We sell motion parts online to people who build small robots and machines. They keep asking for a brushless servo motor with a holding brake and encoder that bolts to a standard NEMA 23 mount and arrives with its leads on. Plan on 10,000 a year. It should sell for about 190 dollars, so parts and labour have to stay under 85.

It runs from our separate 48 V three-phase drive and gives 200 W: 0.637 N m all day at 3,000 rpm, 1.91 N m in short peaks. Customers bolt it to an aluminium plate of about 250 x 250 x 6 mm, in air up to 40 °C. Belts pull 245 N sideways at the middle of the shaft end, and there can be 74 N of thrust towards the motor. With the power off it must hold 1.3 N m; releasing it may take 10 W at 24 V. The drive wants steps of 0.05 degrees or finer, an index and commutation signals, as 5 V differential pairs. The mount has a 38.1 mm register and M5 screws on a 47.14 mm square, with heads up to 8.5 mm. Couplings need a plain 12 h6 shaft ending 20.6 mm from the mounting face. Room behind that face is 140 mm, with 50 mm from the shaft axis on the cable side and 33 mm on the others, leads not counted. Keep it under 1.5 kg.

Each motor goes out alone by parcel, so it has to survive a courier's drop in its box. People will pick it up by a lead. Give both leads at least 200 mm, and make it impossible to plug one into the other's place. Dust and coolant splashes must stay out. We have the usual motor maker's shop, with winding, machining and test benches, and suppliers for mouldings, extrusions, forgings, castings, sheet metal, pressings, powder parts, rubber, printed parts and circuit boards.

# The design

**What the mount and the loads ask**

200 W at 3,000 rpm is 0.637 N m, so the motor drives the shaft directly. The mount fixes a 57 mm face. The hard cases are continuous heat, 245 N of belt pull outside the front bearing, and a shaft that must stay put with the power off. The parcel adds shocks along the shaft and pulls on the leads.

**The stack is the outer wall**

The usual layout presses a round stator into a tube. A 2 mm tube wall would cut the stator bore from 32 to 28 mm. Torque goes with bore squared times length, so the 21 mm stack would grow to 21 x (16/14)² = 27 mm. That still fits in 140 mm, but it costs more steel, copper and magnet, plus the tube. I leave the stack bare, paint it, and clamp it between two housings with four M3 x 70 screws. Its corners are notched so that the mount's 8.5 mm screw heads pass.

Rated torque asks for 0.637 / (2π x 0.016² x 0.021) = 19 kPa of shear at the bore, which is modest for a motor cooled through its flange.

**Winding and rotor**

Twelve teeth and eight poles let each coil sit on one tooth, with short end turns and needle winding. Each coil has 100 turns and 1.12 ohm, and four in parallel make a phase of 0.28 ohm. I estimate 0.11 N m/A, so rated torque takes 5.8 A and loses 3 x 5.8² x 0.28 = 28 W cold. At 3,000 rpm the back-EMF peaks near 28 V between lines, well under 48 V.

Sixteen magnets sit in two rows on a laminated core under a glass-fibre band, with a 0.35 mm air gap. Cogging repeats every 15 degrees, so the rows are offset by 7.5. One punched sheet gives both rows: its poles lie 3.75 degrees off the flat in its bore, and the second pack is turned over. That saves a second die.

A ring-shaped circuit board joins the coils. Its tongue rises through the housing, so the phase wires are soldered from outside after the motor is closed.

**Carrying the belt pull**

The bearing centres lie 7 and 80 mm behind the mounting face, and the pull acts 10.3 mm in front of it. The front bearing takes 245 x 90.3/73 = 303 N and the rear one 58 N. A 6001 with a 5.1 kN rating gives about 26,000 hours at 3,000 rpm on the radial load alone. The shaft bends by 245 x 17.3 = 4,240 N mm at the front bearing, which is 25 MPa in 12 mm of C45.

The front bearing is held between a shoulder and a circlip, because a dropped parcel loads it along the shaft. The rear 6000 slides in its seat under a 40 N wave washer and lets the shaft expand.

**A brake between the motor and the encoder**

The brake could sit behind the rear bearing, where it is easy to reach. There its lining dust would share a space with the encoder. I put it in front of the rear housing's wall, facing the rotor.

Six springs of 20 N press a steel armature on a phenolic disc, whose bearing ring has a mean radius of 18 mm. With friction of 0.35 to 0.45 on two faces, it holds 2 x 0.35 x 120 x 0.018 = 1.5 N m, up to 1.9. The 64 ohm coil takes 24²/64 = 9 W. I estimate 210 N of pull across the 0.2 mm gap when hot and on 21.6 V, against 120 N of springs.

The disc slides on a square hub, which ends 0.9 mm short of the engaged armature, so the shaft can float without touching it.

**Reading 0.05 degrees**

A magnetic sensor would sit close behind a brake magnet that switches on and off. An optical disc ignores that field. Its 2,000 lines give 8,000 counts of 0.045 degrees. At 11 mm radius the lines are 0.0346 mm apart, and in 850 nm light their first self-image falls at 0.0346²/0.00085 = 1.4 mm. The sensor goes there, which also leaves room for the shaft's float. The moulded base turns 4 degrees each way to time the encoder to the winding.

**Leads that people will pull**

Connectors fixed to the body would save the leads' outlets. But the body's top lies 28.5 mm from the axis, which leaves 21.5 mm under the 50 mm limit, and the power connector's ring is 25.4 mm across. The connectors therefore hang on the leads, in two shell sizes so that they cannot be swapped.

Each lead passes a rubber seal and carries a square crimp ring in a ribbed pocket of its hood. Lifting the motor by a lead puts 1.3 x 9.81 = 13 N on that ring. The hoods come down over leads that are already connected inside, so the spouts are open below and the moulds need no slides.

**Processes for 10,000 a year and 85 dollars**

The two housings and the encoder cover are hollow. Turned from bar, most of the metal would become chips, so they are die-cast in A380, with draft on the walls and 0.4 mm of stock on most of the machined faces. Bearing seats and joint faces are turned. Both lamination types, the armature and the brake plate are stamped; the plates are then ground flat. The brake body and its hub are pressed from powder, because their coil window and square would be slow to cut. Insulators and encoder base are glass-filled PPS for the heat. Bearings, magnets, shaft seal, code disc and connectors are bought.

**Assembly and service**

The rotor goes into the front housing, then the wound stator over it on two dowels. The brake is built aside, with its disc centred on a dummy hub, and screwed into the rear housing. That housing is lowered while the shaft is turned until the hub enters the disc. The rear bearing, encoder and cover follow from behind, then the hoods, and the connectors last.

The encoder can be reached by taking off its cover; its wires have a loop long enough for that. The brake can only be reached by opening the motor.

**Check against the brief**

- Rated and peak torque, 200 W: to be tested. I estimate 5.8 A and 18.9 A.
- Heat on the plate at 40 °C: to be tested. I estimate 110 °C in the winding and 85 °C at the case. There is no temperature sensor, so protection rests on the drive, whose overload model has still to be confirmed. Bare metal at 85 °C burns a hand that brushes it, so a yellow hot-surface label, a triangle of 25 mm, is stuck on the encoder cover's end, which faces away from the plate. The instructions must tell customers to guard the motor wherever hands can reach.
- Side load: met, at 303 N on the front bearing and 25 MPa in the shaft. Even tripled for the collar's sharp corner, that is 75 MPa of the 250 or so that C45 bears in rotating bending.
- Thrust of 74 N: to be tested. Above 40 N it overcomes the washer and floats the shaft back, by an estimated 0.4 mm when warm. From there the front bearing holds the shaft only by its press fit, and the encoder has to read over that travel. The fit's hold has to be worked out before release; if it or the reading falls short, the washer must press with over 74 N.
- Holding torque: to be tested. It is 1.5 N m at the lowest friction I assume for the lining. The brake releases only up to an estimated 0.32 mm gap, so it is for holding, not for repeated stops.
- Brake power: met, 9 W of the 10 allowed. Release on it is to be tested.
- Resolution and signals: 0.045 degrees meets the 0.05, and index and commutation have their differential pairs. But the sensor and line driver aren't in the model yet, and must be chosen.
- Mount and shaft end: met, with a 38.1 mm register, 5.1 mm holes on 47.14 mm, room for 9 mm heads, and a plain 11.99 mm shaft, within h6, ending at 20.6 mm.
- Room: met. It is 124.3 mm long of 140, and reaches 41.5 mm of 50 from the axis on the cable side and 29.6 mm of 33 on the others.
- Mass: met on an estimate of 1.3 kg against 1.5.
- Leads: met, about 250 mm or more each against 200, and they cannot be swapped.
- Dust, splashes, parcel drop and lifting by a lead: to be tested. The box has still to be designed.
- Cost: not costed. Parts and labour must be priced against the 85 dollars. The bare stack, the shared rotor sheet, the castings, the powder parts and the slide-free hoods serve it.

design.py (build123d, millimetres) builds the pieces and their assembly, and ends with product, the parts list, where each made piece names the folder of its shop programs. Its other words: bodies: what moves as one, the first standing still; joins: how the copies of a body hold; joints: a tree, each at 0 in the pose drawn; after: joints that move first; stops: copies that meet at the end of a range; springs: their two ends; cables: drawn only; order: each copy with the way it comes from, and how far; show: about six seconds of the product at work; stands: false if it is held, hung or bolted down; mounted: what a wall, door or bench holds; part_of: the larger machine; in_place: wound, tied or threaded where it sits; carries: the load of its use; yearly: how many are made in a year; spec: the ratings, loads, sizes and flows of such a product; drives: what moves each axis; tools: tool points with their payload. Part 1 of 3:

FILE: design.py
"""Brushless DC servo motor, 200 W at 48 V, with holding brake, optical encoder and two leads."""

import math
from functools import cache

from build123d import *

# Motor coordinates: z along the shaft, rearward from the flange face; y up; angles from +x about z.

# Frame
AXIS_HEIGHT = 29.5
FRAME = 57
LOBE, LOBE_R, NOTCH_R = 18.5, 2.5, 6  # the corners are notched for the mounting screws
STACK_Z, REAR_Z, COVER_Z, END_Z = 14, 35, 78, 124
STOCK = 0.4  # on the castings' machined faces
LEAD = 0.4  # lead-in chamfers
DRILL_POINT = 0.3  # times the diameter
TIE_R, TIE_ANGLES, TIE_LENGTH = 29, (30, 150, 210, 330), 70
DOWEL_D, DOWEL_L, DOWEL_IN, DOWEL_ANGLES = 3, 8, 4.5, (60, 240)  # two in each housing, on the tie screws' circle, pressed home to the reamer's depth
DOWEL_PRESS, DOWEL_PLAY, DOWEL_LEAD, DOWEL_DRILL = 0.02, 0.03, 0.3, DOWEL_IN + 0.5
DOWEL_SLOT = 3.6  # the stack's second dowel hole is a radial slot
M3_CLEAR, M25_CLEAR, M2_CLEAR = 3.4, 2.7, 2.3
BALL_D = 4.76  # 3/16 inch, in both bearings
PITCH = {2: 0.4, 2.5: 0.45, 3: 0.5}

# Front housing
FLANGE_T, FLANGE_R = 5, 2
MOUNT_SQUARE, MOUNT_HOLE, PILOT_D, PILOT_H = 47.14, 5.1, 38.1, 1.6  # NEMA 23
PILOT_EDGE, FLANGE_EDGE = 0.3, 1
SEAL_D, SEAL_W, SEAL_Z = 18, 3, -1.1  # sealing ring G 12 x 18 x 3, pressed in from outside
LAND_D, RELIEF_H = 16.4, 0.3  # the seal's shoulder; a sleeve reaches the bearing's inner ring through it
FRONT_BEARING, FRONT_BEARING_Z = (12, 28, 8), 3  # 6001, sealed, C3
FRONT_SEAT_D = FRONT_BEARING[1] - 0.01  # M6
RELIEF_D = 24  # the shoulder bears on the outer ring only
CIRCLIP_GROOVE, REAR_CIRCLIP_GROOVE, CIRCLIP_SLOT, CIRCLIP_T = 29.4, 27.2, 1.3, 1.2  # DIN 472
FRONT_BOSS_D, FRONT_BOSS_Z = 31.6, 13.7
WINDING_ROOM_D, FRONT_FLOOR_Z = 52.4, 4
FRONT_DRAFT, CORE_DRAFT, FRONT_GROW = 1.5, 3, 0.15  # widest at the parting, behind the flange
TIE_THREAD, TIE_DRILL = 7.5, 9.5  # depths

# Stator
SHEET = 0.5
STATOR_SHEETS = round((REAR_Z - STACK_Z) / SHEET)  # the bonded stack is gauged, and a sheet added or left out, to hold its length within 0.25
TEETH, BORE_D, TOOTH_W, SHOE, SLOT_R, SLOT_MOUTH = 12, 32, 4.2, 17, 24.9, 2.2
LINER, LINER_CUFF, MOULD_DRAFT, RIM_DRAFT = 0.2, 0.4, 0.7, 1  # aramid paper lines the slots, and stands out into the insulators' rebates
INSULATOR_D, INSULATOR_H, INSULATOR_FLOOR, INSULATOR_REBATE, INSULATOR_DRAFT = 51.5, 5, 1.2, 0.6, 0.5
GUARD_IN, GUARD_H, PIN_BLOCK_IN, PIN_BLOCK_H = 16.2, 2.9, 14.5, 3.8  # they keep the end turns out of the bore, at the front and at the rear
KEY_PEG_W, KEY_PEG_T, KEY_PEG_L, KEY_PEG_PLAY, KEY_PEG_ANGLES = 2.4, 0.9, 2, 0.1, (15, 105, 195, 285)  # in notches at the slots' bottoms
TURNS, COIL_WIRE, COIL_PLAY, NEEDLE_LANE = 100, 0.355, 0.05, 1.2  # the enamelled wire fills 65% of the room that the lane leaves
COIL_IN, COIL_OUT = SHOE + LINER + COIL_PLAY, SLOT_R - LINER - COIL_PLAY
TERMINAL_AT, TERMINAL_D, TERMINAL_L, TERMINAL_IN, TERMINAL_PRESS = (15.8, 1.5), 1, 6, 2.4, 0.01
END_TURN, WRAP_D, WRAP_H = 0.85, 1.8, 0.8  # the turns lie tighter over a tooth's ends than along its flanks
RING_BOARD_D, RING_BOARD_BORE, BOARD_T = 51, 28, 1.6
RING_BOARD_Z = REAR_Z + INSULATOR_H
TONGUE_X, TONGUE_W, TONGUE_TOP = -2, 8.6, 37.1  # the board's tongue rises into the power hood
LEAD_PAD_Y, LEAD_PAD_PITCH = 35.1, 2.7
LEAD_PADS = {phase: TONGUE_X + k * LEAD_PAD_PITCH for k, phase in enumerate("UVW", -1)}
TERMINAL_HOLE, PHASE_HOLE = 1.3, 1.6

# Rotor
SHAFT_D, SHAFT_OUT, SHAFT_CHAMFER, CENTRE_D, CENTRE_MOUTH, CENTRE_DEPTH = 12, 20.6, 0.5, 1.6, 2.8, 2.5
COLLAR_D, CORE_BORE, CORE_Z, CORE_D, ROTOR_SHEETS = 16, 14, 14.5, 24, 40
CORE_FLAT, STUB_FLAT = 6.55, 3.5  # from the axis; these two flats lie in line and clock the code disc to the magnets
PRESS, BEARING_PRESS, BOND_PLAY = 0.03, 0.005, 0.03  # on the shaft: balance ring, bearings (k5), core and brake hub
POLES, SKEW, RIB_W, RIB_H = 8, 7.5, 0.8, 0.5
MAGNET_T, MAGNET_EDGE, MAGNET_SPAN, MAGNET_L, BAND_T = 3.5, 1.8, 40.5, 10, 0.15
BALANCE_D, BALANCE_BORE, BALANCE_T, BALANCE_LEAD = 26, 13, 2, 0.3
BALANCE_Z = CORE_Z + ROTOR_SHEETS * SHEET
NECK_D, TAIL_D, STUB_D, SHAFT_END_Z = 12.9, 11.9, 8, 99.5
KEY_W, KEY_L, KEY_SEAT, KEY_ROOF, KEY_PLAY, KEY_Z = 4, 8, 2.5, 1.8, 0.08, 44.8  # DIN 6885 A
ROTOR_ANGLE = -45

# Rear housing
REAR_L = COVER_Z - REAR_Z
REAR_D, REAR_PAD_W, COLLAR_L, REAR_DRAFT = 56.8, 26, 7, 0.75
REAR_ROOM_D, REAR_ROOM_DRAFT, WALL_Z, BRAKE_SEAT_D = 51.3, 1.5, 74, 46
REAR_MOUTH_D, REAR_MOUTH_L = 51.8, 12  # bored to clear insulator, board and brake plate
REAR_BEARING, REAR_BEARING_Z = (10, 26, 8), 76  # 6000, sealed, C3
REAR_SEAT_D = REAR_BEARING[1] + 0.01  # G6, bored right through: the outer ring slides, and both ends centre brake and encoder
WAVE_OD, WAVE_ID, WAVE_T, WAVE_H = 25.6, 21.4, 0.3, 1.4
SHIM = (25.9, 19, 0.5)  # DIN 988
SHIM_Z = REAR_BEARING_Z + REAR_BEARING[2] + WAVE_H
REAR_CIRCLIP_Z = SHIM_Z + SHIM[2]
SPIGOT_D, SPIGOT_PLAY, SPIGOT_Z, SPIGOT_ROOM_D, REAR_BOSS_D = 52, 0.06, 89, 47.8, 32
ORING_BORE, ORING_CORD, GROOVE_D, GROOVE_W, GROOVE_Z = 49, 1.5, 49.6, 2, 83.5  # fitted with silicone grease
COVER_SCREW_R, COVER_SCREW_ANGLES, SCREW_BOSS_D = 22, (55, 125, 235, 305), 7
BASE_SCREW_R, BASE_SCREW_ANGLES = 16, (0, 180)
COVER_THREAD, COVER_DRILL, BASE_THREAD, BASE_DRILL, EARTH_DRILL = 9.2, 10.7, 6.5, 8, 5.5  # depths
WIRE_WAY_W, WIRE_WAY_L, WIRE_SLOPE = TONGUE_W + 1.2, 8, 55  # under the power hood
EARTH_X = 4.5

# Brake
BRAKE_D, BRAKE_L, BRAKE_BORE, BRAKE_PILOT_L, BRAKE_PILOT_PLAY = 48.5, 21, 13, 1, 0.2
WINDOW_IN, WINDOW_OUT, WINDOW_L, POLE_STOCK = 25, 37, 16.5, 0.15
BRAKE_COIL_PLAY, BRAKE_COIL_L = 0.3, 15.9
SPACER_R, BRAKE_SCREW_R, BRAKE_ANGLES, BRAKE_THREAD, BRAKE_DRILL = 21.8, 20.5, (30, 150, 270), 4.8, 6
BRAKE_DOWEL_ANGLE, BRAKE_DOWEL_HOLE = 210, 3.1
BRAKE_LEAD_AT, BRAKE_LEAD_ANGLE, BRAKE_LEAD_SLOT = (21.6, 0.6), 90, 4
SPRINGS, SPRING_D, SPRING_WIRE, SPRING_COILS, SPRING_FREE = 6, 3.7, 0.6, 12, 17.6  # 20 N each
POCKET_R, POCKET_D, POCKET_L, AIR_GAP = 21.4, 4, 12, 0.2  # the spacers are graded to give 0.15 to 0.2
ARMATURE_T, ARMATURE_BORE, DISC_D, DISC_T, PLATE_D, PLATE_T, PLATE_BORE = 2.9, 13.5, 38.8, 3.5, 50.3, 1.9, 30
LINING_BORE, LINING_RELIEF = 33, 0.3  # the disc bears on its rim only
SPACER_D, SPACER_PLAY = 4.2, 0.3
HUB_AF, HUB_CORNER, HUB_PLAY, HUB_Z, HUB_L, PUNCH_LAND = 20, 2.5, 0.14, 40.6, 8.4, 0.2  # the play is 1.1 degrees of backlash; the hub stays clear of the armature through the shaft's end float
BRAKE_Z = WALL_Z - BRAKE_L
ARMATURE_Z = BRAKE_Z - AIR_GAP - ARMATURE_T
DISC_Z = ARMATURE_Z - DISC_T
PLATE_Z = DISC_Z - PLATE_T
SPACER_L = BRAKE_Z - DISC_Z

# Encoder
BASE_D, BASE_H, BASE_WALL, BASE_FLOOR, BASE_BORE, BASE_PILOT_L, BASE_PILOT_PLAY = 40, 12.5, 1.4, 2, 11, 1.5, 0.1
BASE_BAYS = ((-20, 57), (123, 200))  # the wall is open round both screws, and lets a key reach the hub's set screw
TIMING_SLOT, TIMING_ANGLE, BASE_WASHER = 2.8, 8, (8, 2.7, 0.8)  # DIN 9021
POST_R, POST_ANGLES, POST_D, POST_HOLE, BOARD_HOLE = 16.8, (90, 210, 330), 4.8, 1.8, 2.4
PEG_R, PEG_ANGLES, PEG_POST_D, PEG_HOLE, PEG_SLOT, PEG_PLAY = 17.6, (248, 68), 3.2, 2, 2.6, 0.05  # the board's round hole lies by the sensor, its slot opposite
TRACK_R, TRACK_ANGLE, SENSOR_H, SENSOR_GAP = 11, 270, 0.9, 1.4  # the sensor lies in the first self-image of the disc's lines; the hub is set to this gap with a gauge laid on the posts
LED_D, LED_FLANGE, LED_Z, LED_CAN, LED_LENS, LED_WIRE, LED_PITCH, LED_HOLE = 4.7, 5.4, 3.2, 4, (3.9, 1.2), 0.45, 2.54, 0.8  # TO-46
SOCKET_H, SOCKET_WALL, SOCKET_LEDGE = 5.5, 0.9, 0.6
ENCODER_BOARD_D, ENCODER_BOARD_BORE, KEY_SLOT = 39.6, 7, (3, 5.4)
ENCODER_BOARD_Z = SPIGOT_Z + BASE_H
CODE_D, CODE_BORE, CODE_PLAY, CODE_T = 26, 10, 0.1, 1  # the play is the room to centre the track
CODE_Z = ENCODER_BOARD_Z - SENSOR_H - SENSOR_GAP - CODE_T
DISC_HUB_D, DISC_HUB_FLANGE, DISC_HUB_FLANGE_T, DISC_HUB_Z, DISC_HUB_L, DISC_HUB_EDGE = 13, 16, 1.2, 91.7, 7.8, 0.3
SET_SCREW_L, SET_SCREW_Z = 3, 94.4
SIGNALS, PLUG_PITCH, PLUG_Y, SOCKET, PLUG = 14, 1.25, 8.6, (20.75, 4.25, 4.05), (18.75, 2.6, 5.7)  # JST GH

# Encoder cover
COVER_L = END_Z - COVER_Z
COVER_D, COVER_DRAFT, COVER_EDGE = 59, 0.7, 1.2
EAR_W, EAR_H, EAR_T = 59.2, 38.4, 4.5
COVER_PAD_W, COVER_PAD_Y, HOOD_SEAT_Y, HOOD_SEAT_Z = 28, 30.2, 29.2, 107.5
COVER_ROOM_D, COVER_ROOM_DRAFT, COVER_END_T = 51.4, 1.3, 2.5
COVER_MOUTH_D, COVER_MOUTH_L, COVER_MOUTH_LEAD, COVER_SEAT_L = 53, 3.6, 1.4, 11.5
HEAD_POCKET_D, HEAD_POCKET_L = 6, 3.3
COVER_POCKET_D, COVER_POCKET_L, COVER_BOSS_D, COVER_BOSS_L = 9, 4.3, 11.8, 8
SCREW_SEAL = (7.5, 3.6, 1)  # bonded seal M3
COVER_WAY, COVER_WAY_AT, COVER_WAY_DEPTH = (12, 6), (1, 118), 7
LABEL_SIDE, LABEL_T = 25, 0.2  # it lies between the screws' pockets

# Hoods: x along the shaft from their screws, z up from the housing
GASKET_T, GASKET_GAP, STOP_D, SCALLOP_D, SCALLOP_Z = 1.5, 1, 4, 4.6, 3.5
GASKET_BEAD = 0.6  # the gaskets stand out as a bead along the hoods' fronts
HOOD_WALL, HOOD_DRAFT, HOOD_EDGE, HOOD_SCREW_L = 1.3, 2, 0.7, 6
HOOD_THREAD, HOOD_DRILL = 3.1, 3.7  # depths
POWER_HOOD_Z, POWER_HOOD_H, POWER_SCREW_Y = 40, 13, 10
POWER_HOOD_BASE, POWER_HOOD_TOP = (-16, 4.7, 12.9), (-14.4, 3.2, 10.4)  # front, rear, half width
POWER_FOOT, POWER_FOOT_H = 5.5, 1.4
HEEL_T, HEEL_W = 0.85, 22
POWER_WINDOW = (-4.6, 3.4, 6.6)
POWER_D, POWER_ENTRY, POWER_HEADING = 7.5, (-15.2, 0, 6.6), 180
ENCODER_HOOD_Z, ENCODER_HOOD_H, ENCODER_SCREW_Y, ENCODER_SHOULDER_R = 120.6, 10.7, 10.8, 3.5
ENCODER_HOOD_PLAN = [(-10.9, 5.6), (-3.4, 13.1), (3.7, 13.1)]
ENCODER_WINDOW = (-5.8, 1, 6.8)
ENCODER_D, ENCODER_ENTRY, ENCODER_HEADING = 6, (-7.7, 8.6, 5.7), 135
SPOUT_L, SPOUT_WALL, SPOUT_EDGE = 2.9, 0.9, 0.7
SEAL_L, SEAL_WALL, SEAL_SQUEEZE, SEAL_GRIP, CABLE_PLAY = 2, 0.8, 0.15, 0.3, 0.2  # the seal lies between the spout's lip and the wall
CRIMP_LAND, CRIMP_BITE, CRIMP_L, CRIMP_CORNER, CRIMP_PLAY = 0.6, 0.3, 2.5, 1, 0.1  # crimped square
CRADLE_FRONT, CRADLE_RIB, CRADLE_LAND = 1.6, 0.9, 1  # the crimp ring's pocket holds the lead against pull, push and twist
BRAKE_SOCKET, BRAKE_PLUG, BRAKE_PLUG_IN, BRAKE_PLUG_X = (4.6, 3.6, 8.2), (3.4, 2.2, 4.2), 2.8, -7.1
PHASE_D, BRAKE_WIRE_D, BRAKE_LEAD_D, SIGNAL_D = 1.6, 1.1, 0.9, 0.8

# Circular plastic connectors: z from the cable clamp to the mouth
POWER_PLUG = dict(cable=POWER_D, thread=19.05, neck=17, cone=(12, 25), nut=21.6, nut_end=39, band=20, ring=25.4, ring_at=(50, 54), nose=20.6, length=63, ears=24, rows=3, used=6)  # shell size 13, 3/4-20 UNEF
ENCODER_PLUG = dict(cable=ENCODER_D, thread=23.8, neck=17, cone=(13, 27), nut=25, nut_end=39, band=25, ring=28.6, ring_at=(47, 51), nose=26, length=63, ears=25, rows=4, used=SIGNALS)  # shell size 17, 15/16-20 UNEF
CLAMP_L, CLAMP_T, SADDLE_T, CLAMP_GAP, CLAMP_BITE, CLAMP_SCREW_X, GRIP_RIBS = 9, 2.7, 6, 1, 0.4, 8.8, 12
THREAD_L, MOUTH_L, CONTACT_PITCH, CONTACT_WALL = 7, 12, 3.8, 1.2
BARREL_D, BARB_D, BARB_L, BARB_PRESS, PIN_D, PIN_L, CONTACT_L = 2.2, 2.4, 1.2, 0.025, 1.6, 9, 13  # size 16 pins
POWER_PLUG_AT, POWER_PLUG_YAW, POWER_PLUG_ROLL = (79.5, 146.5), 0, 225
ENCODER_PLUG_AT, ENCODER_PLUG_YAW, ENCODER_PLUG_ROLL = (-6, 115.5), 3.5, 55

UP = (Align.CENTER, Align.CENTER, Align.MIN)
DOWN = (Align.CENTER, Align.CENTER, Align.MAX)


def tan(angle):
    return math.tan(math.radians(angle))


def polar(r, angle):
    return r * math.cos(math.radians(angle)), r * math.sin(math.radians(angle))


def circle_of(r, angles, z=0, flip=False):
    return [Location((*polar(r, a), z), (180 * flip, 0, 0)) for a in angles]


def turned(*profile):
    """The solid of revolution about z of a (radius, z) profile."""
    with BuildPart() as solid:
        with BuildSketch(Plane.XZ):
            Polygon(*profile, align=None)
        revolve(axis=Axis.Z)
    return solid.part


def ring(outside, bore, length):
    with BuildPart() as solid:
        with BuildSketch():
            Circle(outside / 2)
            Circle(bore / 2, mode=Mode.SUBTRACT)
        extrude(amount=length)
    return solid.part


def drafted(outline, start, end, angle, edge=0.0):
    """An outline extruded from z = start to end, narrowing by its draft; edge rounds the far rim."""
    prisms = []
    for face in outline.faces():
        with BuildPart() as prism:
            extrude(Pos(0, 0, start) * face, amount=abs(end - start), dir=(0, 0, end - start))
            draft(prism.faces().filter_by(Plane.XY, reverse=True), Plane((0, 0, start), z_dir=(0, 0, end - start)), angle)
            if edge:
                fillet(prism.edges().group_by(Axis.Z)[-(end > start)], edge)
        prisms.append(prism.part.solid())
    return Part(prisms)


def disc(d):
    with BuildSketch() as outline:
        Circle(d / 2)
    return outline.sketch


def tapped(d, thread, depth):
    """A blind tapped hole down from z = 0."""
    core = d - PITCH[d]
    return turned((0, 0), (d / 2, 0), (d / 2, -thread), (core / 2, -thread), (core / 2, -depth), (0, -depth - DRILL_POINT * core))


def reamed(d, depth):
    """A blind dowel hole down from z = 0, with its lead-in."""
    return turned((0, 0), (d / 2 + DOWEL_LEAD, 0), (d / 2, -DOWEL_LEAD), (d / 2, -depth), (0, -depth - DRILL_POINT * d))


def frame_outline(grow=0.0):
    with BuildSketch() as outline:
        Rectangle(FRAME + 2 * grow, 2 * (LOBE + grow))
        Rectangle(2 * (LOBE + grow), FRAME + 2 * grow)
        corners = outline.vertices().group_by(lambda v: round(math.hypot(v.X, v.Y)))
        fillet(corners[0], NOTCH_R - grow)
        fillet([v for v in outline.vertices() if math.hypot(v.X, v.Y) > math.hypot(LOBE, FRAME / 2) - 0.1], LOBE_R + grow)
    return outline.sketch


def corners_at(sketch, x, y):
    """The vertices at (+-x, +-y); None stands for any."""
    return [v for v in sketch.vertices() if all(want is None or abs(abs(have) - want) < 0.01 for have, want in ((v.X, x), (v.Y, y)))]


# Housings: each is a die casting, then machined


@cache
def front_casting():
    with BuildPart() as casting:
        with BuildSketch(mode=Mode.PRIVATE) as flange:
            RectangleRounded(FRAME + 2 * FRONT_GROW, FRAME + 2 * FRONT_GROW, FLANGE_R)
        add(drafted(flange.sketch, FLANGE_T, -STOCK, FRONT_DRAFT, edge=FLANGE_EDGE))
        add(drafted(disc(PILOT_D + 2 * STOCK + 0.2), -STOCK, -STOCK - PILOT_H, CORE_DRAFT))
        add(drafted(frame_outline(FRONT_GROW), FLANGE_T, STACK_Z + STOCK, FRONT_DRAFT))
        top, lean = STACK_Z + STOCK, (STACK_Z - FRONT_FLOOR_Z) * tan(CORE_DRAFT)
        seat, shoulder, seal_end = FRONT_BEARING[1] / 2 - STOCK, FRONT_BEARING_Z + STOCK, SEAL_Z + SEAL_W - STOCK
        with BuildSketch(Plane.XZ) as room:  # end turns and bearing
            Polygon((0, top), (WINDING_ROOM_D / 2, top), (WINDING_ROOM_D / 2 - lean, FRONT_FLOOR_Z), (FRONT_BOSS_D / 2 + lean, FRONT_FLOOR_Z),
                    (FRONT_BOSS_D / 2, FRONT_BOSS_Z + STOCK), (seat, FRONT_BOSS_Z + STOCK), (seat - lean, shoulder),
                    (LAND_D / 2 - STOCK, shoulder), (LAND_D / 2 - STOCK - 0.1, seal_end), (SEAL_D / 2 - STOCK - 0.2, seal_end),
                    (SEAL_D / 2 - STOCK, -PILOT_H - STOCK), (0, -PILOT_H - STOCK), align=None)
            fillet([v for v in room.vertices() if abs(v.Y - FRONT_FLOOR_Z) < 0.01], 1.5)
            fillet([v for v in room.vertices() if abs(v.Y - shoulder) < 0.01 and v.X > LAND_D / 2], 0.8)
        revolve(axis=Axis.Z, mode=Mode.SUBTRACT)
    return casting.part


def make_front_housing():
    seat, groove_z, seal_end, relief = FRONT_SEAT_D / 2, FRONT_BEARING_Z + FRONT_BEARING[2], SEAL_Z + SEAL_W, FRONT_BEARING_Z - RELIEF_H
    with BuildPart() as housing:
        add(front_casting())
        add(turned((0, -PILOT_H), (PILOT_D / 2 - PILOT_EDGE, -PILOT_H), (PILOT_D / 2, PILOT_EDGE - PILOT_H), (PILOT_D / 2, 0), (FRAME, 0), (FRAME, STACK_Z),
                   (FRONT_BOSS_D / 2 + 2, STACK_Z), (FRONT_BOSS_D / 2 + 2, FRONT_BOSS_Z), (0, FRONT_BOSS_Z)), mode=Mode.INTERSECT)
        add(turned((0, -PILOT_H), (SEAL_D / 2 + PILOT_EDGE, -PILOT_H), (SEAL_D / 2, PILOT_EDGE - PILOT_H), (SEAL_D / 2, seal_end), (LAND_D / 2, seal_end), (LAND_D / 2, relief),
                   (RELIEF_D / 2, relief), (RELIEF_D / 2, FRONT_BEARING_Z), (seat, FRONT_BEARING_Z), (seat, groove_z), (CIRCLIP_GROOVE / 2, groove_z),
                   (CIRCLIP_GROOVE / 2, groove_z + CIRCLIP_SLOT), (seat, groove_z + CIRCLIP_SLOT), (seat, FRONT_BOSS_Z - LEAD), (seat + LEAD, FRONT_BOSS_Z),
                   (0, FRONT_BOSS_Z)), mode=Mode.SUBTRACT)
        with GridLocations(MOUNT_SQUARE, MOUNT_SQUARE, 2, 2):
            Cylinder(MOUNT_HOLE / 2, FLANGE_T, align=UP, mode=Mode.SUBTRACT)
        with Locations(*circle_of(TIE_R, TIE_ANGLES, STACK_Z)):
            add(tapped(3, TIE_THREAD, TIE_DRILL), mode=Mode.SUBTRACT)
        with Locations(*circle_of(TIE_R, DOWEL_ANGLES, STACK_Z)):
            add(reamed(DOWEL_D - DOWEL_PRESS, DOWEL_DRILL), mode=Mode.SUBTRACT)
    return housing.part


def wire_way():
    """The notch for the connection board's tongue and the brake's leads."""
    left, right = TONGUE_X - WIRE_WAY_W / 2, TONGUE_X + WIRE_WAY_W / 2
    top, low = FRAME / 2 + 1, REAR_ROOM_D / 2 - 2
    with BuildPart() as way:
        for y, length in ((top, WIRE_WAY_L - 1 / tan(WIRE_SLOPE)), (low, WIRE_WAY_L + (FRAME / 2 - low) / tan(WIRE_SLOPE))):
            lean = (length + STOCK) * tan(CORE_DRAFT)
            with BuildSketch(Plane.XZ.offset(-y)):
                Polygon((left, -STOCK), (right, -STOCK), (right - lean, length), (left + lean, length), align=None)
        loft()
    return way.part


@cache
def rear_casting():
    floor, end = WALL_Z - REAR_Z, SPIGOT_Z - REAR_Z + STOCK
    with BuildPart() as casting:
        with BuildSketch(mode=Mode.PRIVATE) as body:
            Circle(REAR_D / 2)
            Rectangle(FRAME, 2 * LOBE)
            Rectangle(REAR_PAD_W, FRAME / 2, align=(Align.CENTER, Align.MIN))
            fillet(corners_at(body, FRAME / 2, LOBE), LOBE_R)
            fillet(corners_at(body, math.sqrt(REAR_D**2 / 4 - LOBE**2), LOBE), 4)
            fillet(corners_at(body, REAR_PAD_W / 2, FRAME / 2), 1.5)
            fillet(corners_at(body, REAR_PAD_W / 2, math.sqrt(REAR_D**2 - REAR_PAD_W**2) / 2), 2)
        add(drafted(body.sketch, -STOCK, REAR_L + STOCK, REAR_DRAFT))
        add(drafted(frame_outline(), -STOCK, COLLAR_L, REAR_DRAFT, edge=1.8))
        add(drafted(disc(SPIGOT_D + 2 * STOCK + 0.4), REAR_L + STOCK, end, FRONT_DRAFT))  # spigot for the cover
        with BuildSketch(mode=Mode.PRIVATE) as pocket:  # round the bosses of bearing, encoder and cover
            Circle(SPIGOT_ROOM_D / 2)
            Circle(REAR_BOSS_D / 2, mode=Mode.SUBTRACT)
            with Locations(*circle_of(COVER_SCREW_R, COVER_SCREW_ANGLES), *circle_of(BASE_SCREW_R, BASE_SCREW_ANGLES)):
                Circle(SCREW_BOSS_D / 2, mode=Mode.SUBTRACT)
            fillet([v for v in pocket.vertices() if abs(v.Y) > 1], 1.5)
        add(drafted(pocket.sketch, end, REAR_L, CORE_DRAFT, edge=0.5), mode=Mode.SUBTRACT)
        wall, seat = REAR_ROOM_D / 2 - floor * tan(REAR_ROOM_DRAFT), REAR_BEARING[1] / 2 - STOCK
        with BuildSketch(Plane.XZ) as room:  # brake and bearing
            Polygon((0, -STOCK), (REAR_ROOM_D / 2, -STOCK), (wall, floor + STOCK), (BRAKE_SEAT_D / 2 + STOCK, floor + STOCK), (BRAKE_SEAT_D / 2 - STOCK, floor - STOCK),
                    (seat, floor - STOCK), (seat - (end - floor) * tan(REAR_ROOM_DRAFT), end), (0, end), align=None)
            fillet([v for v in room.vertices() if abs(v.X - wall) < 0.01], 0.6)
        revolve(axis=Axis.Z, mode=Mode.SUBTRACT)
        add(wire_way(), mode=Mode.SUBTRACT)
    return casting.part


REAR_TOP_HOLES = [(side * POWER_SCREW_Y, POWER_HOOD_Z - REAR_Z) for side in (-1, 1)]
EARTH_HOLE = (EARTH_X, POWER_HOOD_Z - REAR_Z)


def make_rear_housing():
    floor, end, groove = WALL_Z - REAR_Z, SPIGOT_Z - REAR_Z, GROOVE_Z - REAR_Z
    spigot, seat, clip = (SPIGOT_D - SPIGOT_PLAY) / 2, REAR_SEAT_D / 2, REAR_CIRCLIP_Z + CIRCLIP_T - REAR_Z
    with BuildPart() as housing:
        add(rear_casting())
        add(turned((0, 0), (FRAME, 0), (FRAME, REAR_L), (spigot, REAR_L), (spigot, groove), (GROOVE_D / 2, groove), (GROOVE_D / 2, groove + GROOVE_W),
                   (spigot, groove + GROOVE_W), (spigot, end - LEAD), (spigot - LEAD, end), (0, end)), mode=Mode.INTERSECT)
        add(turned((0, 0), (REAR_MOUTH_D / 2 + DOWEL_LEAD, 0), (REAR_MOUTH_D / 2, DOWEL_LEAD), (REAR_MOUTH_D / 2, REAR_MOUTH_L), (REAR_MOUTH_D / 2 - 1, REAR_MOUTH_L + 1), (0, REAR_MOUTH_L + 1)), mode=Mode.SUBTRACT)
        add(turned((0, floor - 1), (BRAKE_SEAT_D / 2 + 0.5, floor - 1), (BRAKE_SEAT_D / 2 + 0.5, floor), (seat + LEAD, floor), (seat, floor + LEAD), (seat, clip - CIRCLIP_SLOT),
                   (REAR_CIRCLIP_GROOVE / 2, clip - CIRCLIP_SLOT), (REAR_CIRCLIP_GROOVE / 2, clip), (seat, clip), (seat, end - LEAD), (seat + LEAD, end), (0, end)), mode=Mode.SUBTRACT)
        with Locations(*circle_of(TIE_R, TIE_ANGLES)):
            Cylinder(M3_CLEAR / 2, REAR_L, align=UP, mode=Mode.SUBTRACT)
        with Locations(*circle_of(TIE_R, DOWEL_ANGLES, flip=True)):
            add(reamed(DOWEL_D - DOWEL_PRESS, DOWEL_DRILL), mode=Mode.SUBTRACT)
        with Locations(*circle_of(BRAKE_SCREW_R, BRAKE_ANGLES, floor)):
            Cylinder(M25_CLEAR / 2, REAR_L - floor, align=UP, mode=Mode.SUBTRACT)
        with Locations(*circle_of(BRAKE_SCREW_R, [BRAKE_DOWEL_ANGLE], floor)):
            Cylinder(BRAKE_DOWEL_HOLE / 2, REAR_L - floor, align=UP, mode=Mode.SUBTRACT)
        with Locations(*circle_of(COVER_SCREW_R, COVER_SCREW_ANGLES, end)):
            add(tapped(3, COVER_THREAD, COVER_DRILL), mode=Mode.SUBTRACT)
        with Locations(*circle_of(BASE_SCREW_R, BASE_SCREW_ANGLES, end)):
            add(tapped(2.5, BASE_THREAD, BASE_DRILL), mode=Mode.SUBTRACT)
        with Locations(*[Location((x, FRAME / 2, z), (-90, 0, 0)) for x, z in REAR_TOP_HOLES]):  # blind, since they lie outside the gasket
            add(tapped(2, HOOD_THREAD, HOOD_DRILL), mode=Mode.SUBTRACT)
        with BuildSketch(Plane.XZ.offset(-FRAME / 2)):  # M2 for the earth tag, inside the gasket
            with Locations(EARTH_HOLE):
                Circle(1)
        extrude(amount=EARTH_DRILL, mode=Mode.SUBTRACT)
    return housing.part


@cache
def cover_casting():
    floor = COVER_L - COVER_END_T
    with BuildPart() as casting:
        with BuildSketch(mode=Mode.PRIVATE) as body:
            Circle(COVER_D / 2)
            Rectangle(COVER_PAD_W, COVER_PAD_Y, align=(Align.CENTER, Align.MIN))
            fillet(corners_at(body, COVER_PAD_W / 2, COVER_PAD_Y), 2)
            fillet(corners_at(body, COVER_PAD_W / 2, math.sqrt(COVER_D**2 - COVER_PAD_W**2) / 2), 1.5)
        add(drafted(body.sketch, -STOCK, COVER_L, COVER_DRAFT, edge=COVER_EDGE))
        with BuildSketch(mode=Mode.PRIVATE) as ears:  # they hide the tie screws' heads
            RectangleRounded(EAR_W, EAR_H, LOBE_R)
        add(drafted(ears.sketch, -STOCK, EAR_T, COVER_DRAFT, edge=1))
        wall = COVER_ROOM_D / 2 - floor * tan(COVER_ROOM_DRAFT)
        with BuildSketch(Plane.XZ) as room:
            Polygon((0, -STOCK), (COVER_ROOM_D / 2, -STOCK), (wall, floor), (0, floor), align=None)
            fillet([v for v in room.vertices() if abs(v.X - wall) < 0.01], 1.5)
        revolve(axis=Axis.Z, mode=Mode.SUBTRACT)
        with Locations(*circle_of(COVER_SCREW_R, COVER_SCREW_ANGLES, COVER_L - COVER_BOSS_L)):
            Cone(COVER_BOSS_D / 2 - 0.3, COVER_BOSS_D / 2, COVER_BOSS_L - COVER_END_T + 0.5, align=UP)
        with Locations(*circle_of(COVER_SCREW_R, COVER_SCREW_ANGLES, COVER_L)):
            add(drafted(disc(COVER_POCKET_D), 0, -COVER_POCKET_L, 5, edge=0.5), mode=Mode.SUBTRACT)
    return casting.part


COVER_TOP_HOLES = [(side * ENCODER_SCREW_Y, ENCODER_HOOD_Z - COVER_Z) for side in (-1, 1)]


def make_encoder_cover():
    with BuildPart() as cover:
        add(cover_casting())
        split(bisect_by=Plane.XY, keep=Keep.TOP)
        add(turned((0, 0), (COVER_MOUTH_D / 2, 0), (COVER_MOUTH_D / 2, COVER_MOUTH_L), (SPIGOT_D / 2, COVER_MOUTH_L + COVER_MOUTH_LEAD), (SPIGOT_D / 2, COVER_SEAT_L),
                   (SPIGOT_D / 2 - 1, COVER_SEAT_L + 1), (0, COVER_SEAT_L + 1)), mode=Mode.SUBTRACT)
        with Locations(*circle_of(TIE_R, TIE_ANGLES)):
            Cylinder(HEAD_POCKET_D / 2, HEAD_POCKET_L, align=UP, mode=Mode.SUBTRACT)
        with Locations(*circle_of(COVER_SCREW_R, COVER_SCREW_ANGLES, COVER_L)):
            Cylinder(M3_CLEAR / 2, COVER_BOSS_L, align=DOWN, mode=Mode.SUBTRACT)
        with Locations((0, HOOD_SEAT_Y, HOOD_SEAT_Z - COVER_Z)):
            Box(COVER_D, 2, COVER_L, align=(Align.CENTER, Align.MIN, Align.MIN), mode=Mode.SUBTRACT)
        with BuildSketch(Plane.XZ.offset(-HOOD_SEAT_Y)):
            with Locations((COVER_WAY_AT[0], COVER_WAY_AT[1] - COVER_Z)):
                SlotOverall(*COVER_WAY)
        extrude(amount=COVER_WAY_DEPTH, mode=Mode.SUBTRACT)
        with Locations(*[Location((x, HOOD_SEAT_Y, z), (-90, 0, 0)) for x, z in COVER_TOP_HOLES]):
            add(tapped(2, HOOD_THREAD, HOOD_DRILL), mode=Mode.SUBTRACT)
    return cover.part


def make_warning_label():
    """Hot surface, ISO 7010 W017, black on yellow; drawn without its print."""
    with BuildPart() as label:
        with BuildSketch() as triangle:
            Polygon(*[polar(LABEL_SIDE / math.sqrt(3), a) for a in (90, 210, 330)], align=None)
            fillet(triangle.vertices(), 1.5)
        extrude(amount=LABEL_T)
    return label.part


# Stator


def slots(inset=0.0):
    """The twelve winding slots, less a lining."""
    with BuildSketch() as sketch:
        Circle(SLOT_R - inset)
        RegularPolygon(SHOE + inset, TEETH, major_radius=False, rotation=180 / TEETH, mode=Mode.SUBTRACT)
        with PolarLocations(SLOT_R, TEETH):
            Rectangle(SLOT_R, TOOTH_W + 2 * inset, mode=Mode.SUBTRACT)
    return sketch.sketch


def open_slots(inset=0.0):
    """The slots with their mouths."""
    with BuildSketch() as sketch:
        add(slots(inset))
        with PolarLocations(SHOE, TEETH, 180 / TEETH):
            Rectangle(6, SLOT_MOUTH + 0.2 * bool(inset))
    return sketch.sketch


def key_pegs(play=0.0):
    """The section of an insulator's four pegs or, with their play, of their notches."""
    with BuildSketch() as sketch:
        with Locations(*[Rot(0, 0, angle) * Pos(SLOT_R, 0) for angle in KEY_PEG_ANGLES]):
            Rectangle(2 * (KEY_PEG_T + play), KEY_PEG_W + play)
        if not play:
            Circle(SLOT_R, mode=Mode.SUBTRACT)
    return sketch.sketch


def make_stator_lamination():
    with BuildPart() as sheet:
        with BuildSketch():
            add(frame_outline())
            Circle(BORE_D / 2, mode=Mode.SUBTRACT)
            add(open_slots(), mode=Mode.SUBTRACT)
            add(key_pegs(KEY_PEG_PLAY), mode=Mode.SUBTRACT)
            with Locations(*circle_of(TIE_R, TIE_ANGLES)):
                Circle(M3_CLEAR / 2, mode=Mode.SUBTRACT)
            with PolarLocations(TIE_R, 1, DOWEL_ANGLES[0]):
                Circle((DOWEL_D + DOWEL_PLAY) / 2, mode=Mode.SUBTRACT)
            with PolarLocations(TIE_R, 1, DOWEL_ANGLES[1]):
                SlotOverall(DOWEL_SLOT, DOWEL_D + DOWEL_PLAY, mode=Mode.SUBTRACT)
        extrude(amount=SHEET)
    return sheet.part


def make_slot_liner():
    """For the slot after the first tooth."""
    with BuildPart() as liner:
        with BuildSketch():
            add(slots())
            add(open_slots(LINER), mode=Mode.SUBTRACT)
            Polygon((0, 0), (FRAME, 0), polar(FRAME, 360 / TEETH), align=None, mode=Mode.INTERSECT)
        extrude(amount=REAR_Z - STACK_Z + 2 * LINER_CUFF)
    return liner.part


def twelve_sided(across):
    """Its sides lie square to the teeth, so far from the axis."""
    with BuildSketch() as outline:
        RegularPolygon(across, TEETH, major_radius=False, rotation=180 / TEETH)
    return outline.sketch


def end_cap(inside, height):
    """It covers the teeth's ends; its rim and its inner flange hold the end turns."""
    with BuildPart() as cap:
        add(drafted(disc(INSULATOR_D), 0, INSULATOR_H, INSULATOR_DRAFT))
        add(drafted(disc(2 * (SLOT_R - LINER + INSULATOR_H * tan(INSULATOR_DRAFT))), INSULATOR_H, INSULATOR_FLOOR, INSULATOR_DRAFT), mode=Mode.SUBTRACT)
        add(drafted(twelve_sided(SHOE + LINER), INSULATOR_FLOOR, height, INSULATOR_DRAFT))
        add(drafted(twelve_sided(inside), height, 0, INSULATOR_DRAFT), mode=Mode.SUBTRACT)
        add(drafted(open_slots(LINER - height * tan(INSULATOR_DRAFT)), height, 0, INSULATOR_DRAFT), mode=Mode.SUBTRACT)
        extrude(slots(), amount=INSULATOR_REBATE, dir=(0, 0, 1), mode=Mode.SUBTRACT)
        extrude(key_pegs(), amount=KEY_PEG_L, dir=(0, 0, -1))
    return cap.part


def make_insulator():
    return end_cap(GUARD_IN, GUARD_H)


def spun(point, angle):
    return tuple(Vector(*point).rotate(Axis.Z, angle))[:2]


COIL_PADS = [[spun((TERMINAL_AT[0], side * TERMINAL_AT[1]), 360 * k / TEETH) for side in (-1, 1)] for k in range(TEETH)]
TERMINALS = [pad for pair in COIL_PADS for pad in pair]


def make_terminal_insulator():
    with BuildPart() as cap:
        add(end_cap(PIN_BLOCK_IN, PIN_BLOCK_H))
        Cylinder(BORE_D / 2, INSULATOR_REBATE, align=UP, mode=Mode.SUBTRACT)  # clear of the magnets' ends
        with Locations(*[(*at, PIN_BLOCK_H) for at in TERMINALS]):
            Cylinder((TERMINAL_D - TERMINAL_PRESS) / 2, TERMINAL_IN, align=DOWN, mode=Mode.SUBTRACT)
    return cap.part


def make_terminal_pin():
    with BuildPart() as pin:
        Cylinder(TERMINAL_D / 2, TERMINAL_L, align=UP)
        chamfer(pin.edges().filter_by(GeomType.CIRCLE), 0.2)
    return pin.part


def make_coil():
    """The turns round one tooth, which lies along x, with both ends wrapped on their pins; drawn as one solid"""
    stack = (REAR_Z - STACK_Z) / 2
    half_w, half_l, wrap_z = TOOTH_W / 2 + LINER + COIL_PLAY, stack + INSULATOR_FLOOR, stack + PIN_BLOCK_H
    with BuildPart() as coil:
        for x in (COIL_IN, COIL_OUT):
            build = x * tan(180 / TEETH) - NEEDLE_LANE / 2 / polar(1, 180 / TEETH)[0] - half_w
            with BuildSketch(Plane.YZ.offset(x)):
                RectangleRounded(2 * (half_w + build), 2 * (half_l + END_TURN * build), build + 0.3)
        loft()
        Cylinder(COIL_OUT, 4 * half_l, mode=Mode.INTERSECT)
        Box(3 * COIL_OUT, 2 * half_w, 2 * half_l, mode=Mode.SUBTRACT)
        for y in (-TERMINAL_AT[1], TERMINAL_AT[1]):
            with BuildLine() as end:
                FilletPolyline((COIL_IN + 1.5, y, half_l + 1), (COIL_IN + 1.5, y, wrap_z + WRAP_H / 2), (TERMINAL_AT[0] + (TERMINAL_D + WRAP_D) / 4, y, wrap_z + WRAP_H / 2), radius=0.6)
            with BuildSketch(Plane(end.line @ 0)):
                Circle(COIL_WIRE / 2)
            sweep(path=end.line)
            with Locations((TERMINAL_AT[0], y, wrap_z)):
                add(ring(WRAP_D, TERMINAL_D, WRAP_H))
    return coil.part


def connection_board_outline():
    with BuildSketch() as outline:
        Circle(RING_BOARD_D / 2)
        with Locations((TONGUE_X, 0)):
            Rectangle(TONGUE_W, TONGUE_TOP, align=(Align.CENTER, Align.MIN))
        fillet([v for v in outline.vertices() if v.Y > 1], 0.5)
    return outline.sketch


def make_connection_board():
    with BuildPart() as board:
        with BuildSketch():
            add(connection_board_outline())
            Circle(RING_BOARD_BORE / 2, mode=Mode.SUBTRACT)
            with Locations(*TERMINALS):
                Circle(TERMINAL_HOLE / 2, mode=Mode.SUBTRACT)
            with Locations(*[(x, LEAD_PAD_Y) for x in LEAD_PADS.values()]):
                Circle(PHASE_HOLE / 2, mode=Mode.SUBTRACT)
        extrude(amount=BOARD_T)
    return board.part


# Rotor


def shaft_profile():
    """(radius, z) from the output end to the encoder end."""
    collar_z, rear_end = FRONT_BEARING_Z + FRONT_BEARING[2], REAR_BEARING_Z + REAR_BEARING[2] + 0.5
    out, front, core, balance = SHAFT_D - 0.01, SHAFT_D + BEARING_PRESS, CORE_BORE - BOND_PLAY, BALANCE_BORE + PRESS
    hub, rear, stub = SHAFT_D - BOND_PLAY, REAR_BEARING[0] + BEARING_PRESS, STUB_D - 0.02
    return [(d / 2, z) for d, z in [
        (out - 2 * SHAFT_CHAMFER, -SHAFT_OUT), (out, SHAFT_CHAMFER - SHAFT_OUT), (out, FRONT_BEARING_Z), (front, FRONT_BEARING_Z), (front, collar_z),
        (COLLAR_D, collar_z), (COLLAR_D, CORE_Z), (core, CORE_Z), (core, BALANCE_Z - 0.6), (balance, BALANCE_Z - 0.1), (balance, BALANCE_Z + BALANCE_T),
        (NECK_D, BALANCE_Z + BALANCE_T + 0.6), (NECK_D, HUB_Z), (hub, HUB_Z), (hub, HUB_Z + HUB_L + 0.5), (TAIL_D, HUB_Z + HUB_L + 1), (TAIL_D, REAR_BEARING_Z),
        (rear, REAR_BEARING_Z), (rear, rear_end - LEAD), (rear - 2 * LEAD, rear_end), (stub, rear_end), (stub, SHAFT_END_Z - LEAD), (stub - 2 * LEAD, SHAFT_END_Z)]]


SHAFT_FLATS = [(CORE_FLAT, CORE_Z, BALANCE_Z), (STUB_FLAT, DISC_HUB_Z, SHAFT_END_Z)]  # height, from, to


def make_shaft():
    with BuildPart() as shaft:
        add(turned((0, -SHAFT_OUT), *shaft_profile(), (0, SHAFT_END_Z)))
        with Locations(Location((0, 0, -SHAFT_OUT), (180, 0, 0)), Location((0, 0, SHAFT_END_Z))):  # centre holes
            add(turned((0, 0), (CENTRE_MOUTH / 2, 0), (CENTRE_D / 2, (CENTRE_D - CENTRE_MOUTH) / 2 / tan(30)), (CENTRE_D / 2, -CENTRE_DEPTH), (0, -CENTRE_DEPTH - DRILL_POINT * CENTRE_D)), mode=Mode.SUBTRACT)
        for height, start, end in SHAFT_FLATS:
            with Locations((0, height, start)):
                Box(COLLAR_D, 1, end - start, align=(Align.CENTER, Align.MIN, Align.MIN), mode=Mode.SUBTRACT)
        with BuildSketch(Plane.XZ.offset(KEY_SEAT - SHAFT_D / 2)):
            with Locations((0, KEY_Z)):
                SlotOverall(KEY_L, KEY_W, rotation=90)
        extrude(amount=-KEY_W, mode=Mode.SUBTRACT)
    return shaft.part


def make_rotor_lamination():
    """The poles lie half the skew off the bore's flat, so that the second pack, turned over, gives the whole skew."""
    with BuildPart() as sheet:
        with BuildSketch():
            Circle(CORE_D / 2)
            with PolarLocations(CORE_D / 2, POLES, 180 / POLES - SKEW / 2):  # ribs space the magnets
                RectangleRounded(2 * RIB_H, RIB_W, 0.25)
            Circle(CORE_BORE / 2, mode=Mode.SUBTRACT)
            with Locations((0, CORE_FLAT + BOND_PLAY / 2)):
                Rectangle(CORE_BORE / 2, 1, align=(Align.CENTER, Align.MIN))
        extrude(amount=SHEET)
    return sheet.part


MAGNET_ANGLES = [side * SKEW / 2 + 360 * k / POLES for side in (-1, 1) for k in range(POLES)]


def make_magnet():
    r, half = CORE_D / 2, MAGNET_SPAN / 2
    with BuildPart() as magnet:
        with BuildSketch():
            with BuildLine():
                ThreePointArc(polar(r, -half), (r, 0), polar(r, half))
                Line(polar(r, half), polar(r + MAGNET_EDGE, half))
                ThreePointArc(polar(r + MAGNET_EDGE, half), (r + MAGNET_T, 0), polar(r + MAGNET_EDGE, -half))
                Line(polar(r + MAGNET_EDGE, -half), polar(r, -half))
            make_face()
        extrude(amount=MAGNET_L)
    return magnet.part


def make_magnet_band():
    return ring(CORE_D + 2 * (MAGNET_T + BAND_T), CORE_D + 2 * MAGNET_T, 2 * MAGNET_L)


def make_balance_ring():
    with BuildPart() as balance:
        add(ring(BALANCE_D, BALANCE_BORE, BALANCE_T))
        chamfer(balance.edges().filter_by(GeomType.CIRCLE).group_by(Axis.Z)[0].sort_by(SortBy.RADIUS)[0], BALANCE_LEAD)
    return balance.part


# Brake


@cache
def brake_compact():
    """The magnet body as pressed, with stock on its pole face."""
    with BuildPart() as body:
        with Locations((0, 0, -POLE_STOCK)):
            add(ring(BRAKE_D, BRAKE_BORE, BRAKE_L + POLE_STOCK))
        with Locations((0, 0, BRAKE_L)):  # its pilot enters the rear bearing's seat
            add(turned((BRAKE_BORE / 2, 0), ((REAR_BEARING[1] - BRAKE_PILOT_PLAY) / 2, 0), ((REAR_BEARING[1] - BRAKE_PILOT_PLAY) / 2 - 0.15, BRAKE_PILOT_L), (BRAKE_BORE / 2, BRAKE_PILOT_L)))
        with BuildSketch(Plane.XY.offset(WINDOW_L)):
            Circle(WINDOW_OUT / 2)
            with PolarLocations(POCKET_R, 1, BRAKE_LEAD_ANGLE):
                Rectangle(BRAKE_D / 4, BRAKE_LEAD_SLOT)
            Circle(WINDOW_IN / 2, mode=Mode.SUBTRACT)
        extrude(amount=-BRAKE_L, mode=Mode.SUBTRACT)
    return body.part


def make_brake_body():
    with BuildPart() as body:
        add(brake_compact())
        split(bisect_by=Plane.XY, keep=Keep.TOP)
        with PolarLocations(POCKET_R, SPRINGS):
            Cylinder(POCKET_D / 2, POCKET_L, align=UP, mode=Mode.SUBTRACT)
        with Locations(*circle_of(SPACER_R, BRAKE_ANGLES, flip=True), *circle_of(BRAKE_SCREW_R, BRAKE_ANGLES, BRAKE_L)):
            add(tapped(2.5, BRAKE_THREAD, BRAKE_DRILL), mode=Mode.SUBTRACT)
        with Locations(*circle_of(BRAKE_SCREW_R, [BRAKE_DOWEL_ANGLE], BRAKE_L)):
            add(reamed(DOWEL_D - DOWEL_PRESS, DOWEL_DRILL), mode=Mode.SUBTRACT)
    return body.part


def make_brake_coil():
    # 1350 insulated turns, 64 ohm between its two leads, drawn as one solid
    return ring(WINDOW_OUT - 2 * BRAKE_COIL_PLAY, WINDOW_IN + 2 * BRAKE_COIL_PLAY, BRAKE_COIL_L)


def rim_notches(r, angles, width):
    """Notches from a circle out through the rim."""
    with BuildSketch() as notches:
        with Locations(*[Rot(0, 0, a) * Pos(1.5 * r, 0) for a in angles]):
            SlotCenterToCenter(r, width)
    return notches.sketch


def make_brake_armature():
    with BuildPart() as armature:
        with BuildSketch() as blank:
            Circle(BRAKE_D / 2)
            add(rim_notches(SPACER_R, BRAKE_ANGLES, SPACER_D + SPACER_PLAY), mode=Mode.SUBTRACT)
            add(rim_notches(BRAKE_LEAD_AT[0], [BRAKE_LEAD_ANGLE], BRAKE_LEAD_SLOT), mode=Mode.SUBTRACT)
            fillet([v for v in blank.vertices() if math.hypot(v.X, v.Y) > BRAKE_D / 2 - 0.01 and abs(v.Y) > 0.01], 1.2)
            Circle(ARMATURE_BORE / 2, mode=Mode.SUBTRACT)
        extrude(amount=ARMATURE_T)
    return armature.part

def make_brake_plate():
    with BuildPart() as plate:
        with BuildSketch() as blank:
            Circle(PLATE_D / 2)
            add(rim_notches(BRAKE_LEAD_AT[0], [BRAKE_LEAD_ANGLE], BRAKE_LEAD_SLOT), mode=Mode.SUBTRACT)
            fillet([v for v in blank.vertices() if math.hypot(v.X, v.Y) > PLATE_D / 2 - 0.01 and abs(v.Y) > 0.01], 1.2)
            Circle(PLATE_BORE / 2, mode=Mode.SUBTRACT)
            with Locations(*circle_of(SPACER_R, BRAKE_ANGLES)):
                Circle(M25_CLEAR / 2, mode=Mode.SUBTRACT)
        extrude(amount=PLATE_T)
    return plate.part


def make_brake_spacer():
    return ring(SPACER_D, M25_CLEAR, SPACER_L)


def make_brake_spring():
    return ring(SPRING_D, SPRING_D - 2 * SPRING_WIRE, POCKET_L + AIR_GAP)


def make_friction_disc(stock=0.0):
    with BuildPart() as lining:
        add(drafted(disc(DISC_D + 2 * stock * tan(RIM_DRAFT)), -stock, DISC_T + stock, RIM_DRAFT))
        with BuildSketch(Plane.XY.offset(-stock)):
            RectangleRounded(HUB_AF + HUB_PLAY, HUB_AF + HUB_PLAY, HUB_CORNER, rotation=45)
        extrude(amount=DISC_T + 2 * stock, mode=Mode.SUBTRACT)
        with Locations(Location((0, 0, DISC_T - LINING_RELIEF)), Location((0, 0, LINING_RELIEF), (180, 0, 0))):
            Cone(LINING_BORE / 2 - LINING_RELIEF, LINING_BORE / 2 + LINING_RELIEF, 2 * LINING_RELIEF, align=UP, mode=Mode.SUBTRACT)
    return lining.part


def make_brake_hub(bore=SHAFT_D):
    with BuildPart() as hub:
        with BuildSketch():
            RectangleRounded(HUB_AF, HUB_AF, HUB_CORNER, rotation=45)
        extrude(amount=HUB_L - LEAD)
        with BuildSketch(mode=Mode.PRIVATE) as nose:  # a lead-in, set back by the punch's land
            RectangleRounded(HUB_AF - 2 * PUNCH_LAND, HUB_AF - 2 * PUNCH_LAND, HUB_CORNER - PUNCH_LAND, rotation=45)
        add(drafted(nose.sketch, HUB_L - LEAD, HUB_L, 45))
        with BuildSketch():
            Circle(bore / 2)
            Rectangle(KEY_W + KEY_PLAY, SHAFT_D / 2 + KEY_ROOF, align=(Align.CENTER, Align.MIN))
        extrude(amount=HUB_L, mode=Mode.SUBTRACT)
    return hub.part


# Encoder


def emitter_socket(bore):
    """A wall round the emitter, open toward its leads."""
    with BuildSketch() as socket:
        with PolarLocations(TRACK_R, 1, TRACK_ANGLE):
            Circle(LED_FLANGE / 2 + SOCKET_WALL)
            Circle(bore / 2, mode=Mode.SUBTRACT)
            Rectangle(LED_FLANGE, LED_PITCH + LED_WIRE + 0.2, align=(Align.MIN, Align.CENTER), mode=Mode.SUBTRACT)
    return socket.sketch


def make_encoder_base():
    pilot = REAR_BEARING[1] - BASE_PILOT_PLAY
    with BuildPart() as base:
        add(drafted(disc(BASE_D), 0, BASE_H, RIM_DRAFT))
        with BuildSketch(mode=Mode.PRIVATE) as room:
            Circle(BASE_D / 2 - BASE_WALL)
            with Locations(*circle_of(POST_R, POST_ANGLES)):
                Circle(POST_D / 2, mode=Mode.SUBTRACT)
            with Locations(*circle_of(PEG_R, PEG_ANGLES)):
                Circle(PEG_POST_D / 2, mode=Mode.SUBTRACT)
            fillet([v for v in room.vertices() if abs(v.Y) > 0.01], 0.5)
        add(drafted(room.sketch, BASE_H, BASE_FLOOR, MOULD_DRAFT), mode=Mode.SUBTRACT)
        for start, end in BASE_BAYS:
            with BuildSketch(mode=Mode.PRIVATE) as bay:
                Polygon(polar(TRACK_R, start), polar(BASE_D, start), polar(BASE_D, end), polar(TRACK_R, end), align=None)
            add(drafted(bay.sketch, BASE_H, BASE_FLOOR, MOULD_DRAFT), mode=Mode.SUBTRACT)
        add(turned((pilot / 2, 0), (pilot / 2, 0.3 - BASE_PILOT_L), (pilot / 2 - 0.3, -BASE_PILOT_L), (pilot / 2 - BASE_WALL, -BASE_PILOT_L), (pilot / 2 - BASE_WALL - 0.1, 0)))
        Cylinder(BASE_BORE / 2, BASE_H, mode=Mode.SUBTRACT)
        with BuildSketch():  # the base turns in these slots to trim its timing to the winding
            for angle in BASE_SCREW_ANGLES:
                SlotArc(Edge.make_circle(BASE_SCREW_R, start_angle=angle - TIMING_ANGLE / 2, end_angle=angle + TIMING_ANGLE / 2), TIMING_SLOT)
        extrude(amount=BASE_FLOOR, mode=Mode.SUBTRACT)
        with Locations(*circle_of(POST_R, POST_ANGLES, BASE_FLOOR)):
            Cone(POST_HOLE / 2 - 0.12, POST_HOLE / 2, BASE_H - BASE_FLOOR, align=UP, mode=Mode.SUBTRACT)
        with Locations(*circle_of(PEG_R, PEG_ANGLES, BASE_H)):
            peg = (PEG_HOLE - PEG_PLAY) / 2
            add(turned((0, 0), (peg, 0), (peg, BOARD_T), (peg - 0.3, BOARD_T + 0.5), (0, BOARD_T + 0.5)))
        add(drafted(emitter_socket(LED_FLANGE + PEG_PLAY), BASE_FLOOR, SOCKET_H, MOULD_DRAFT))
        extrude(Pos(0, 0, BASE_FLOOR) * emitter_socket(LED_FLANGE - 2 * SOCKET_LEDGE), amount=LED_Z - BASE_FLOOR, dir=(0, 0, 1))  # the ledge squares the beam to the disc
    return base.part


def make_emitter():
    """An encoder LED in a TO-46 can with its collimating lens; its leads run along x and up to the board."""
    low, out, (lens_d, lens_h) = BASE_FLOOR + LED_WIRE / 2 - LED_Z, POST_R - TRACK_R, LED_LENS
    with BuildPart() as led:
        Cylinder(LED_FLANGE / 2, 0.4, align=UP)
        Cylinder(LED_D / 2, LED_CAN, align=UP)
        with Locations((0, 0, LED_CAN + lens_h)):
            Sphere((lens_d**2 / 4 + lens_h**2) / (2 * lens_h), align=DOWN)
        for y in (-LED_PITCH / 2, LED_PITCH / 2):
            with BuildLine() as lead:
                FilletPolyline((0, y, 0.2), (0, y, low), (out, y, low), (out, y, BASE_H + BOARD_T + 0.5 - LED_Z), radius=0.6)
            with BuildSketch(Plane((0, y, 0.2))):
                Circle(LED_WIRE / 2)
            sweep(path=lead.line)
    return led.part


def make_disc_hub():
    bore, seat, spigot = STUB_D / 2, CODE_Z - DISC_HUB_Z, (CODE_BORE - CODE_PLAY) / 2
    with BuildPart() as hub:
        add(turned((bore + DISC_HUB_EDGE, 0), (DISC_HUB_D / 2, 0), (DISC_HUB_D / 2, seat - DISC_HUB_FLANGE_T), (DISC_HUB_FLANGE / 2, seat - DISC_HUB_FLANGE_T), (DISC_HUB_FLANGE / 2, seat),
                   (spigot, seat), (spigot, DISC_HUB_L - DISC_HUB_EDGE), (spigot - DISC_HUB_EDGE, DISC_HUB_L), (bore, DISC_HUB_L), (bore, DISC_HUB_EDGE)))
        with Locations(Location((0, 0, SET_SCREW_Z - DISC_HUB_Z), (-90, 0, 0))):  # M3
            Cylinder(1.5, DISC_HUB_D, align=UP, mode=Mode.SUBTRACT)
    return hub.part


def make_code_disc():
    return ring(CODE_D, CODE_BORE, CODE_T)


EMITTER_PADS = [spun((POST_R, side * LED_PITCH / 2), TRACK_ANGLE) for side in (-1, 1)]
PLUG_WAYS = [(k - (SIGNALS - 1) / 2) * PLUG_PITCH for k in range(SIGNALS)]


def make_encoder_board():
    with BuildPart() as board:
        with BuildSketch():
            Circle(ENCODER_BOARD_D / 2)
            Circle(ENCODER_BOARD_BORE / 2, mode=Mode.SUBTRACT)
            with Locations(*circle_of(POST_R, POST_ANGLES)):
                Circle(BOARD_HOLE / 2, mode=Mode.SUBTRACT)
            with Locations(*circle_of(BASE_SCREW_R, BASE_SCREW_ANGLES)):  # a key locks the base through these while the encoder runs
                SlotOverall(KEY_SLOT[1], KEY_SLOT[0], rotation=90, mode=Mode.SUBTRACT)
            with Locations(*EMITTER_PADS):
                Circle(LED_HOLE / 2, mode=Mode.SUBTRACT)
            with PolarLocations(PEG_R, 1, PEG_ANGLES[0]):
                Circle(PEG_HOLE / 2, mode=Mode.SUBTRACT)
            with PolarLocations(PEG_R, 1, PEG_ANGLES[1]):
                SlotOverall(PEG_SLOT, PEG_HOLE, mode=Mode.SUBTRACT)
        extrude(amount=BOARD_T)
    return board.part


def make_board_socket():
    with BuildPart() as socket:
        Box(*SOCKET, align=UP)
        with Locations((0, 0, 1)):
            Box(PLUG[0] + 0.1, PLUG[1] + 0.1, PLUG[2], align=UP, mode=Mode.SUBTRACT)
            with Locations((0, PLUG[1] / 2, 0)):  # keyway
                Box(5.1, 3, PLUG[2], align=UP, mode=Mode.SUBTRACT)
    return socket.part


def make_board_plug():
    with BuildPart() as plug:
        Box(*PLUG, align=UP)
        with Locations((0, PLUG[1] / 2, 0)):  # latch
            Box(5, 2.4, PLUG[2], align=UP)
        with Locations(*[(x, 0, PLUG[2]) for x in PLUG_WAYS]):
            Box(0.9, 1.2, 1, align=DOWN, mode=Mode.SUBTRACT)
    return plug.part


# Hoods


def port_at(entry, heading):
    """Where a lead leaves its hood: z points out along it, y up."""
    return Plane(entry, x_dir=(*polar(1, heading + 90), 0), z_dir=(*polar(1, heading), 0)).location


POWER_PORT, ENCODER_PORT = port_at(POWER_ENTRY, POWER_HEADING), port_at(ENCODER_ENTRY, ENCODER_HEADING)
CRIMP_Z = -CRADLE_FRONT - CRIMP_L


def hood_plan(front, rear, half, inset=0.0):
    with BuildSketch() as plan:
        with Locations(((front + rear) / 2, 0)):
            RectangleRounded(rear - front - 2 * inset, 2 * (half - inset), 0.6 if inset else 1)
    return plan.sketch


def encoder_hood_plan(inset=0.0):
    with BuildSketch() as plan:
        Polygon(*[(x, -y) for x, y in ENCODER_HOOD_PLAN], *reversed(ENCODER_HOOD_PLAN), align=None)
        if inset:
            offset(amount=-inset, kind=Kind.INTERSECTION)
        fillet(plan.vertices(), 0.6 if inset else 1.2)
    return plan.sketch
